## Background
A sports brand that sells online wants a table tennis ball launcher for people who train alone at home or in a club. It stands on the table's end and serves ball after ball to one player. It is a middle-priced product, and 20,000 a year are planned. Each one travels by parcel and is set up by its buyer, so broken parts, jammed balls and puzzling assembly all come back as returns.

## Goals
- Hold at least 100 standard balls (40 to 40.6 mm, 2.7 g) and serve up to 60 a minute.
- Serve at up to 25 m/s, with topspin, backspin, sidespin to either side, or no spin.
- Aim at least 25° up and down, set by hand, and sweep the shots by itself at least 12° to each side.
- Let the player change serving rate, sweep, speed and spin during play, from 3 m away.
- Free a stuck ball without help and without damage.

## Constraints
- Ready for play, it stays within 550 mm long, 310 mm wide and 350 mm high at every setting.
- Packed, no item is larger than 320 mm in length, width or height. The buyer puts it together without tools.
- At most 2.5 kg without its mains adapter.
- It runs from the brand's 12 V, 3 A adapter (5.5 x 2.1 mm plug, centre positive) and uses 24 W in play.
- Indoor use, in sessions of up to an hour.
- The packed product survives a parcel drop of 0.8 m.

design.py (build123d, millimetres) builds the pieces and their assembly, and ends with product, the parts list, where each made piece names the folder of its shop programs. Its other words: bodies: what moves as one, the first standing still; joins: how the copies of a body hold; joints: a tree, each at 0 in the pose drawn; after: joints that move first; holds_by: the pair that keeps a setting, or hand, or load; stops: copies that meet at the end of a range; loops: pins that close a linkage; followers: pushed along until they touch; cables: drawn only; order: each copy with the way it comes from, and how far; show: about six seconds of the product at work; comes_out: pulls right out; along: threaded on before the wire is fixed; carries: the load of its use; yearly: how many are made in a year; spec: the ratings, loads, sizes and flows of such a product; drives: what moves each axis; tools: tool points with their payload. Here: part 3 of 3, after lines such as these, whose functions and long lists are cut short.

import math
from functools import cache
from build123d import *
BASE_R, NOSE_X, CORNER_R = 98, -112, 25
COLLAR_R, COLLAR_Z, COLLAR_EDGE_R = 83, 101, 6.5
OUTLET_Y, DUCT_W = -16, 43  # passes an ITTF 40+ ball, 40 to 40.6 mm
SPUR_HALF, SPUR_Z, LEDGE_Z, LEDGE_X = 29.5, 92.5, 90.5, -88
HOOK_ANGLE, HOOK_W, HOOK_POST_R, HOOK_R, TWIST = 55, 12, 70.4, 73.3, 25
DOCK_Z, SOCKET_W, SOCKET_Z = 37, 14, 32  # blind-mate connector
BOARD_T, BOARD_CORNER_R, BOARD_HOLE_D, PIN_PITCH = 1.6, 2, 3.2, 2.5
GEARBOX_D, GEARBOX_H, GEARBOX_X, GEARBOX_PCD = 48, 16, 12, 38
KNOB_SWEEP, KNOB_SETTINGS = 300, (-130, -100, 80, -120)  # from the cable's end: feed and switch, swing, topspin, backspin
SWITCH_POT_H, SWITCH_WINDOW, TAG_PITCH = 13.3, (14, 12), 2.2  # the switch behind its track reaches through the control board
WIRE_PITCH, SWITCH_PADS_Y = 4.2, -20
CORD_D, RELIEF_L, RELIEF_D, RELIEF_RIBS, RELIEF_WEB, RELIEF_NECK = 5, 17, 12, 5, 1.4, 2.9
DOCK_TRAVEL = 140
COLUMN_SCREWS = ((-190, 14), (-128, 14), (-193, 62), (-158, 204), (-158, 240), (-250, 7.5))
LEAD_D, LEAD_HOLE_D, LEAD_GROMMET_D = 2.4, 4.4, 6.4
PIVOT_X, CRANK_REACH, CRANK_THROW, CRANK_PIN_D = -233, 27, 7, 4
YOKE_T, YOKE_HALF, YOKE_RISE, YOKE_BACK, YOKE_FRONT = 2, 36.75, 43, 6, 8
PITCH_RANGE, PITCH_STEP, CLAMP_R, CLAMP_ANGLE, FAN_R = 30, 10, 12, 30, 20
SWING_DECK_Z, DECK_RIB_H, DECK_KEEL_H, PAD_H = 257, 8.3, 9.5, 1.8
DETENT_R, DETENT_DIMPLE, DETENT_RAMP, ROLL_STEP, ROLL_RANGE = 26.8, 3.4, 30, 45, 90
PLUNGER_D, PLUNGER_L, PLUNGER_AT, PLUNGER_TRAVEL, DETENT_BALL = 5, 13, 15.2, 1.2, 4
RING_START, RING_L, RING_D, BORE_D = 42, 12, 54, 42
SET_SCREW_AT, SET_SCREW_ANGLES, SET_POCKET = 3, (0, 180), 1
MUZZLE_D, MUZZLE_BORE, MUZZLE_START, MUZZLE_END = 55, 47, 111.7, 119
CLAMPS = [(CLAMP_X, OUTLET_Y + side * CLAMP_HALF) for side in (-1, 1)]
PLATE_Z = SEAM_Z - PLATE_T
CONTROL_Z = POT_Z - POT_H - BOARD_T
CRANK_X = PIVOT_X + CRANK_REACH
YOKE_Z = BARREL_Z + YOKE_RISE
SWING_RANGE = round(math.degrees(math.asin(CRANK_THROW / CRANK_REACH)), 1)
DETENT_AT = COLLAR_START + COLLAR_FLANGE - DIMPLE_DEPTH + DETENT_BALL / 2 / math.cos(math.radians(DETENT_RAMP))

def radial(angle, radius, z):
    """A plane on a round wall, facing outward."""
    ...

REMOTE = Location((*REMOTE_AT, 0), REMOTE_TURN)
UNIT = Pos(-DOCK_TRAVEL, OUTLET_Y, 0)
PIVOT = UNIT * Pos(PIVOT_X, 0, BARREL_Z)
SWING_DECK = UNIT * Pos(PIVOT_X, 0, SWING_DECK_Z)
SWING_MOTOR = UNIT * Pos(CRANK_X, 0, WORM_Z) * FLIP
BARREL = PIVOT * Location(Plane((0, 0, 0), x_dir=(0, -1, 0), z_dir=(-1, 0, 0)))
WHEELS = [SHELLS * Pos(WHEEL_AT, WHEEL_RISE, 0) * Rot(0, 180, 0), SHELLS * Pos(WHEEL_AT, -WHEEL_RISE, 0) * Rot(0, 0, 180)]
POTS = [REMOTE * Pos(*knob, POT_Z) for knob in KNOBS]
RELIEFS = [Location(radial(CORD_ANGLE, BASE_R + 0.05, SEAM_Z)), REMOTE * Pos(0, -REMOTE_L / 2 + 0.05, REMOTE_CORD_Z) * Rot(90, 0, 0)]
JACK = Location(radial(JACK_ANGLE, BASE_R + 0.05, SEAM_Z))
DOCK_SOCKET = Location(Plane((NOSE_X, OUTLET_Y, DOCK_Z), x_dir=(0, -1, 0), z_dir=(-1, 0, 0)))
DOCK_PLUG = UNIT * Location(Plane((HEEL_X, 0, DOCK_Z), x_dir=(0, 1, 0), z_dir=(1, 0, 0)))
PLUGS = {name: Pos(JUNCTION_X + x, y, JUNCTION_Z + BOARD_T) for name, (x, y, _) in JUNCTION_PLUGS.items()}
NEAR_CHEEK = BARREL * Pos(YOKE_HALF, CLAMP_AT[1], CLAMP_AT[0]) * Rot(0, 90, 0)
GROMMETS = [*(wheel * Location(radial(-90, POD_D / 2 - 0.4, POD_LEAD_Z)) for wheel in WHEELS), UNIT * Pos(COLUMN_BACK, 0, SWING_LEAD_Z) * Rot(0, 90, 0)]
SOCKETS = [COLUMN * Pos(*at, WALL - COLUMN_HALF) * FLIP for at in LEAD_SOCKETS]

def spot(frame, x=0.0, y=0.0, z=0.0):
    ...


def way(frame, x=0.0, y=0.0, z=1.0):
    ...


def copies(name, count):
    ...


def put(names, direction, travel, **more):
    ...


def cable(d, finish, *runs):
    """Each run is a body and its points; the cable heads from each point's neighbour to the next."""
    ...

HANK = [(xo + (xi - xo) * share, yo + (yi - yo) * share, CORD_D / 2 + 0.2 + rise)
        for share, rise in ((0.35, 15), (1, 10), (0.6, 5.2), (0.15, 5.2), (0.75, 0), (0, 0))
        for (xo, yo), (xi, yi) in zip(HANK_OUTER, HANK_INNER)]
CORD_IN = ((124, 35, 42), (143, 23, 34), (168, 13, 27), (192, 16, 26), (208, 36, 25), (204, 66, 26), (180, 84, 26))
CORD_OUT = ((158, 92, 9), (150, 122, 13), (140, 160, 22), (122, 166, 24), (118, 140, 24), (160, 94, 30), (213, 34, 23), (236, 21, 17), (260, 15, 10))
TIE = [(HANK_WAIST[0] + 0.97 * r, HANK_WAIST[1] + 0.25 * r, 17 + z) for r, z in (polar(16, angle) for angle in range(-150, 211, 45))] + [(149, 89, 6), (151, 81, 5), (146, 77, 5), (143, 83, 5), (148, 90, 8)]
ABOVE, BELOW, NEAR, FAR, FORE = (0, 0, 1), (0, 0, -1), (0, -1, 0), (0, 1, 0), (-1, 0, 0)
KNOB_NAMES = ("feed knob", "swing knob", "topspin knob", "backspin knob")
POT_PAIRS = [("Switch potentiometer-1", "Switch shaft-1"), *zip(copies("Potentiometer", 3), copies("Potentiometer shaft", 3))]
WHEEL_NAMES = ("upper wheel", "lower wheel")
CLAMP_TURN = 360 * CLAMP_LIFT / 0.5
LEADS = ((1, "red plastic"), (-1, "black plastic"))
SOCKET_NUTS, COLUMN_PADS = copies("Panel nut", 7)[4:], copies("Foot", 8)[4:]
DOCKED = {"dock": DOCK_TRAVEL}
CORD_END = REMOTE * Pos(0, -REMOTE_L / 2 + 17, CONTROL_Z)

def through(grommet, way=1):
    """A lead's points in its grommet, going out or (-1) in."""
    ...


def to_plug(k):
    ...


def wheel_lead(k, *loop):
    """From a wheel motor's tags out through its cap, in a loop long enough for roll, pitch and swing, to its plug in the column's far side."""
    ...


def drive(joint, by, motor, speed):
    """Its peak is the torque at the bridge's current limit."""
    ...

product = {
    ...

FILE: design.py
    "joints": [
        {"name": "feed", "type": "hinge", "on": "base", "moves": "rotor", "at": [0, 0, PLATE_Z], "axis": list(ABOVE)},  # anticlockwise from above: the stirrer's hooks lead
        *[{"name": name, "type": "screw", "on": "base", "moves": name, "at": [*at, LEDGE_Z], "axis": list(BELOW), "pitch": 0.5, "range": [0, CLAMP_TURN], "after": DOCKED}
          for name, at in zip(("near thumbscrew", "far thumbscrew"), CLAMPS)],
        *[{"name": name, "type": "hinge", "on": "base", "moves": name, "at": spot(pot), "axis": list(BELOW), "range": [turn - KNOB_SWEEP / 2, turn + KNOB_SWEEP / 2], "holds_by": list(pair)}
          for name, pot, turn, pair in zip(KNOB_NAMES, POTS, KNOB_SETTINGS, POT_PAIRS)],
        # Off the feeder the launch unit is a loose part, and stands on its own foot
        {"name": "dock", "type": "slide", "on": "base", "moves": "column", "at": [NOSE_X, OUTLET_Y, LEDGE_Z], "axis": [1, 0, 0], "range": [0, DOCK_TRAVEL], "comes_out": True},
        {"name": "swing crank", "type": "hinge", "on": "column", "moves": "crank", "at": spot(SWING_MOTOR), "axis": list(ABOVE)},
        {"name": "swing", "type": "hinge", "on": "column", "moves": "yoke", "at": spot(SWING_DECK), "axis": list(ABOVE), "range": [-SWING_RANGE - 0.1, SWING_RANGE + 0.1]},
        {"name": "pitch", "type": "hinge", "on": "yoke", "moves": "collar", "at": spot(PIVOT), "axis": list(FAR), "range": [-PITCH_RANGE, PITCH_RANGE],
         "after": {"pitch screw": 180}, "holds_by": ["Pitch screw-1", "Yoke-1"]},
        {"name": "pitch screw", "type": "screw", "on": "collar", "moves": "pitch screw", "at": spot(NEAR_CHEEK), "axis": list(NEAR), "pitch": 0.7, "range": [0, 6 * 360], "comes_out": True},
        {"name": "roll", "type": "hinge", "on": "collar", "moves": "head", "at": spot(BARREL, z=RING_START), "axis": list(FORE), "range": [-ROLL_RANGE, ROLL_RANGE],
         "holds_by": ["Detent ball-1", "Roll collar-1"]},
        {"name": "detent", "type": "slide", "on": "head", "moves": "detent", "at": spot(BARREL, 0, DETENT_R, DETENT_AT), "axis": list(FORE), "range": [0, PLUNGER_TRAVEL - 0.3]},
        *[{"name": name, "type": "hinge", "on": "head", "moves": name, "at": spot(wheel), "axis": list(axis)} for name, wheel, axis in zip(WHEEL_NAMES, WHEELS, (FAR, NEAR))],
    ],
    "stops": [
        {"joint": "dock", "at": DOCK_TRAVEL, "between": ["Near column half-1", "Base top-1"]},
        *[{"joint": "pitch", "at": side * PITCH_RANGE, "between": ["Pitch screw-1", "Yoke-1"]} for side in (-1, 1)],
        *[{"joint": "roll", "at": side * ROLL_RANGE, "between": [shell, "Roll collar-1"]} for side, shell in ((-1, "Near head shell-1"), (1, "Far head shell-1"))],
    ],
    "loops": [{"between": ["yoke", "crank"], "type": "slot", "at": spot(UNIT, CRANK_X + CRANK_THROW, 0, YOKE_Z + YOKE_T / 2), "axis": list(ABOVE), "along": [1, 0, 0]}],
    "followers": [{"joint": "detent", "between": ["Detent ball-1", "Roll collar-1"], "toward": -1}],
    "drives": [
        drive("feed", ["Feed gearmotor-1", "Feed shaft-1"], "FEED", 140),  # 23.3 rpm x 3 pockets: 70 balls a minute
        drive("swing crank", ["Swing gearmotor-1", "Swing shaft-1"], "SWING", 150),
        *[drive(name, [f"Wheel motor-{k}", f"Wheel armature-{k}"], motor, 69000) for k, name, motor in zip((1, 2), WHEEL_NAMES, ("UPPER", "LOWER"))],  # 30 m/s at the tread
    ],
    "tools": [{"on": "Muzzle ring-1", "at": spot(BARREL, z=MUZZLE_END), "payload_kg": 0.0027}],
    # Supply: 12 V 3 A from the mains adapter (not drawn), 2 A in use and 2.8 A at most. DC socket, supply plug, fuse,
    # reverse-polarity MOSFET and power MOSFET on the junction board, then the switched rail of its four bridges and of a 3.3 V 10 mA rail for controller and remote.
    # Remote: the 7-core cord carries no motor current, only ground, 3.3 V, the four knobs' settings and the line by which the switch turns on the power MOSFET.
    # Feed gearmotor: bridge U3, limited to 0.56 A, through the feed plug. If a ball stalls it, it turns back 30 degrees so that the ball drops, and goes on.
    # Swing gearmotor (U4, 0.22 A), upper wheel motor (U5, 1.37 A), lower wheel motor (U6, 1.37 A): each on two contacts of its own through the launch unit plug
    # and the dock connector to its socket in the column, and on through its lead's plug. A motor that stays at its limit is switched off, and the feed with it.
    # Feed and swing wait while a wheel draws more than its rated 1 A, and stop when the feed knob is at its off end.
    # The launch unit's leads have two cores, and the one to the dock socket six; each is drawn as one cable
    # There are no brakes, encoders, sensors or fans; the switch cuts the rail of every drive.
    "cables": [
        cable(CORD_D, "black rubber", ("base", spot(PLUGS["remote"], z=9.8), spot(PLUGS["remote"], 1, 2, 17), (-22, 28, 35), (0, 42, 33), (35, 42, 34), spot(RELIEFS[0], 0, -4, -30), spot(RELIEFS[0], z=-6), spot(RELIEFS[0]),
                                       spot(RELIEFS[0], z=RELIEF_L / 2), spot(RELIEFS[0], z=RELIEF_L), *CORD_IN, *HANK, *CORD_OUT,
                                       spot(RELIEFS[1], z=RELIEF_L + 4), spot(RELIEFS[1], z=RELIEF_L - 2), spot(RELIEFS[1]), spot(RELIEFS[1], z=-6), spot(CORD_END))),
        cable(1.5, "black plastic", ("base", *TIE)),
        *[cable(1, "white plastic", ("base", spot(POTS[0], k * TAG_PITCH, 0, -SWITCH_POT_H - 3), spot(POTS[0], k * TAG_PITCH, 2, -SWITCH_POT_H - 7),
                                     spot(REMOTE, k * WIRE_PITCH, SWITCH_PADS_Y - 1, CONTROL_Z - 7), spot(REMOTE, k * WIRE_PITCH, SWITCH_PADS_Y, CONTROL_Z))) for k in range(-2, 3)],
        *[cable(1.6, colour, ("base", spot(JACK, 0, 3 * side, -15), spot(JACK, 0, 3 * side, -21), (52, -26, 36 + side), (20, -40, 30 + side), (-15, -32, 33 + side),
                              spot(PLUGS["supply"], 2, side * PIN_PITCH / 2, 17), spot(PLUGS["supply"], 0, side * PIN_PITCH / 2, 9.8))) for side, colour in LEADS],
        *[cable(1.6, colour, ("base", spot(PLUGS["feed"], 0, side * PIN_PITCH / 2, 9.8), spot(PLUGS["feed"], 1, side * PIN_PITCH / 2, 15), (-72, -34, 31 + side), (-45, -48, 24 + side),
                              (-15, -34 + side, 10), (4, -14 + 3 * side, 5.5), (GEARBOX_X + 7, 11 * side, 6.5))) for side, colour in LEADS],
        cable(4, "black rubber", ("base", spot(PLUGS["dock"], z=9.8), spot(PLUGS["dock"], 2, -1, 16), (-76, 0, DOCK_Z - 1), (-80, OUTLET_Y + 3, DOCK_Z), spot(DOCK_SOCKET, z=-20), spot(DOCK_SOCKET, z=-12))),
        *[cable(LEAD_D, "black rubber", ("column", spot(SOCKETS[k], z=-12), spot(SOCKETS[k], 3, 0, -19 - 2 * k), spot(DOCK_PLUG, 3 * (k - 1), 0, -20), spot(DOCK_PLUG, 3 * (k - 1), 0, -10)))
          for k in range(3)],
        wheel_lead(0, (-311, -78, 160), (-308, -76, 80), (-288, -30, 28), (-256, 34, 22), (-222, 76, 30), (-198, 72, 35)),
        wheel_lead(1, (-312, 66, 197), (-314, 88, 200), (-318, 106, 160), (-314, 114, 76), (-278, 112, 20), (-218, 98, 20), (-180, 72, 33)),
        cable(LEAD_D, "black rubber", ("column", spot(UNIT, -154.5, -8, 271), spot(UNIT, -153, -9, SWING_DECK_Z + 5), spot(UNIT, -153, -9, SWING_DECK_Z - 1), spot(UNIT, -154, -4, 249),
                                       *through(GROMMETS[2]), *(spot(UNIT, *at) for at in ((-138, -9, 238), (-140, -32, 212), (-136, -36, 168), (-130, -12, 126), (-132, 26, 112),
                                                                                           (-140, 56, 82), (-152, 66, 46))), *to_plug(2))),
    ],
    "order": [
        put("Base tub-1", ABOVE, 60),
        put(copies("Foot", 4), BELOW, 10),
        {"group": "junction", "steps": [{"put": ["Junction board-1"]}, put(["Feed plug-1", "Supply plug-1", "Launch unit plug-1", "Remote plug-1"], ABOVE, 15)]},
        put("@junction", ABOVE, 50),
        put(copies("Junction screw", 4), ABOVE, 50),
        put(["DC socket-1", "Dock socket-1", "Strain relief-1"], ABOVE, 30),
        {"group": "feed drive", "steps": [
            {"put": ["Motor plate-1"]},
            put(copies("Clinch nut", 4), BELOW, 10),
            put(["Feed gearmotor-1", "Feed shaft-1"], BELOW, 25),
            put(copies("Gearbox screw", 4), ABOVE, 15)]},
        {"group": "feeder", "steps": [
            {"put": ["Base top-1"]},
            put(copies("Clamp insert", 2), ABOVE, 20),
            put("@feed drive", BELOW, 25),
            put(copies("Plate screw", 4), ABOVE, 70),
            put("Feed rotor-1", ABOVE, 60),
            put("Throat plate-1", ABOVE, 45),
            put(copies("Throat screw", 3), ABOVE, 25),
            put("Stirrer-1", ABOVE, 15),
            put("Stirrer screw-1", ABOVE, 20)]},
        put("@feeder", ABOVE, 50),
        put(copies("Case screw", 6), BELOW, 55),
        put(copies("Thumbscrew", 2), ABOVE, 20),
        put("Bowl-1", ABOVE, 45, turn={"at": [0, 0, COLLAR_Z], "axis": list(ABOVE), "angle": TWIST}),
        {"group": "controls", "steps": [{"put": ["Control board-1"]}, *[put(list(pair), ABOVE, 15) for pair in POT_PAIRS[1:]], put("Lamp-1", ABOVE, 15)]},
        {"group": "remote", "steps": [
            {"put": ["Remote shell-1"]},
            put("@controls", BELOW, 55),
            put(copies("Control screw", 2), BELOW, 35),
            put(list(POT_PAIRS[0]), BELOW, 55),
            put(copies("Panel nut", 4), ABOVE, 20),
            put("Strain relief-2", BELOW, 20),
            put("Remote lid-1", BELOW, 20),
            put(copies("Lid screw", 4), BELOW, 30),
            put(copies("Knob", 4), ABOVE, 20)]},
        put("@remote", ABOVE, 10),
        # Each tyre is cured onto its hub in a mould
        *[{"group": name, "steps": [{"put": [f"Wheel hub-{k}"]}, put(f"Tyre-{k}", NEAR, 15)]} for k, name in enumerate(WHEEL_NAMES, 1)],
        # A wheel lead is threaded through its cap's grommet, and soldered to the motor's tags before the cap goes on
        *[{"group": f"cap {k}", "steps": [{"put": [f"Motor cap-{k}"]}, put(f"Lead grommet-{k}", way(GROMMETS[k - 1]), 8)]} for k in (1, 2)],
        *[{"group": shell, "steps": [
            {"put": [f"{shell}-1"]},
            put([f"Wheel motor-{k}", f"Wheel armature-{k}"], outside, 55),
            put([f"Wheel motor screw-{2 * k - 1}", f"Wheel motor screw-{2 * k}"], inside, 25),
            put(f"@{wheel}", inside, 25),
            put(f"@cap {k}", outside, 25),
            put(f"Motor cap screw-{k}", outside, 30)]}
          for k, shell, wheel, outside, inside in zip((1, 2), ("Near head shell", "Far head shell"), WHEEL_NAMES, (NEAR, FAR), (FAR, NEAR))],
        {"group": "throat", "steps": [
            {"put": ["Roll collar-1"]},
            put(["Pitch insert-1", "Trunnion insert-1"], NEAR, 10),
            put("Trunnion insert-2", FAR, 10),
            put("Throat ring-1", FORE, 15),
            *[put(f"Ring screw-{k}", way(BARREL * Location(radial(angle, 0, 0))), 8) for k, angle in enumerate(SET_SCREW_ANGLES, 1)],
            put("Gate spring-1", FORE, 10),
            put(copies("Gate screw", 2), FORE, 10)]},
        {"group": "head", "steps": [
            {"put": ["@Far head shell"]},
            put("Muzzle ring-1", NEAR, 45),
            put(["Detent plunger-1", "Detent ball-1"], NEAR, 40),
            put("@throat", NEAR, 80, aside={"Detent ball-1": [-0.8, 0, 0]}),
            put("@Near head shell", NEAR, 60),
            put(copies("Head screw", 4), NEAR, 40)]},
        {"group": "yoke", "steps": [{"put": ["Yoke-1"]}, put("Kingpin-1", BELOW, 30)]},
        {"group": "swing drive", "steps": [
            {"put": ["Swing deck-1"]},
            put(["Swing gearmotor-1", "Swing shaft-1"], ABOVE, 20),
            put(copies("Swing motor screw", 4), BELOW, 15),
            put("Crank-1", BELOW, 15),
            put("Crank screw-1", (1, 0, 0), 8),
            put("@yoke", BELOW, 35),
            put("Kingpin washer-1", ABOVE, 40),
            put("Kingpin screw-1", ABOVE, 40)]},
        {"group": "launch unit", "steps": [
            {"put": ["Far column half-1"]},
            put("@swing drive", NEAR, 70),
            # The dock plug and the three sockets come wired as one harness, and the swing motor with its lead, grommet and plug
            put(["Dock plug-1", "Lead grommet-3", *copies("Lead socket", 3)], NEAR, 40),
            put(SOCKET_NUTS, FAR, 10),
            put("Near column half-1", NEAR, 50),
            put(copies("Column screw", len(COLUMN_SCREWS)), NEAR, 35),
            put(COLUMN_PADS, BELOW, 10),
            put("Swing cap-1", ABOVE, 60),
            put(copies("Cap screw", 2), ABOVE, 50),
            put("@head", FORE, 40),
            put("Trunnion screw-1", NEAR, 15),
            put("Trunnion screw-2", FAR, 15),
            put("Pitch screw-1", NEAR, 15),
            put(copies("Lead plug", 3), FAR, 15)]},
        put("@launch unit", ABOVE, 10),
    ],
    "show": [
        {"move": {"dock": DOCK_TRAVEL}, "seconds": 1},
        {"move": {"near thumbscrew": CLAMP_TURN, "far thumbscrew": CLAMP_TURN, "pitch screw": 180}, "seconds": 0.4},
        {"move": {"pitch": 20, "roll": ROLL_STEP}, "seconds": 0.9},
        {"move": {"pitch screw": 0, **{name: turn + level for name, turn, level in zip(KNOB_NAMES, KNOB_SETTINGS, (120, 30, 120, 30))}}, "seconds": 0.5},
        {"move": {"feed": 480, "swing crank": 540, "upper wheel": 7200, "lower wheel": 5040}, "seconds": 3.6, "steady": True},
    ],
    "carries": [{"on": ["Bowl-1"], "newtons": 3.2}],
    "spec": {"grams": 2320, "volts": 12, "watts": 24},
}
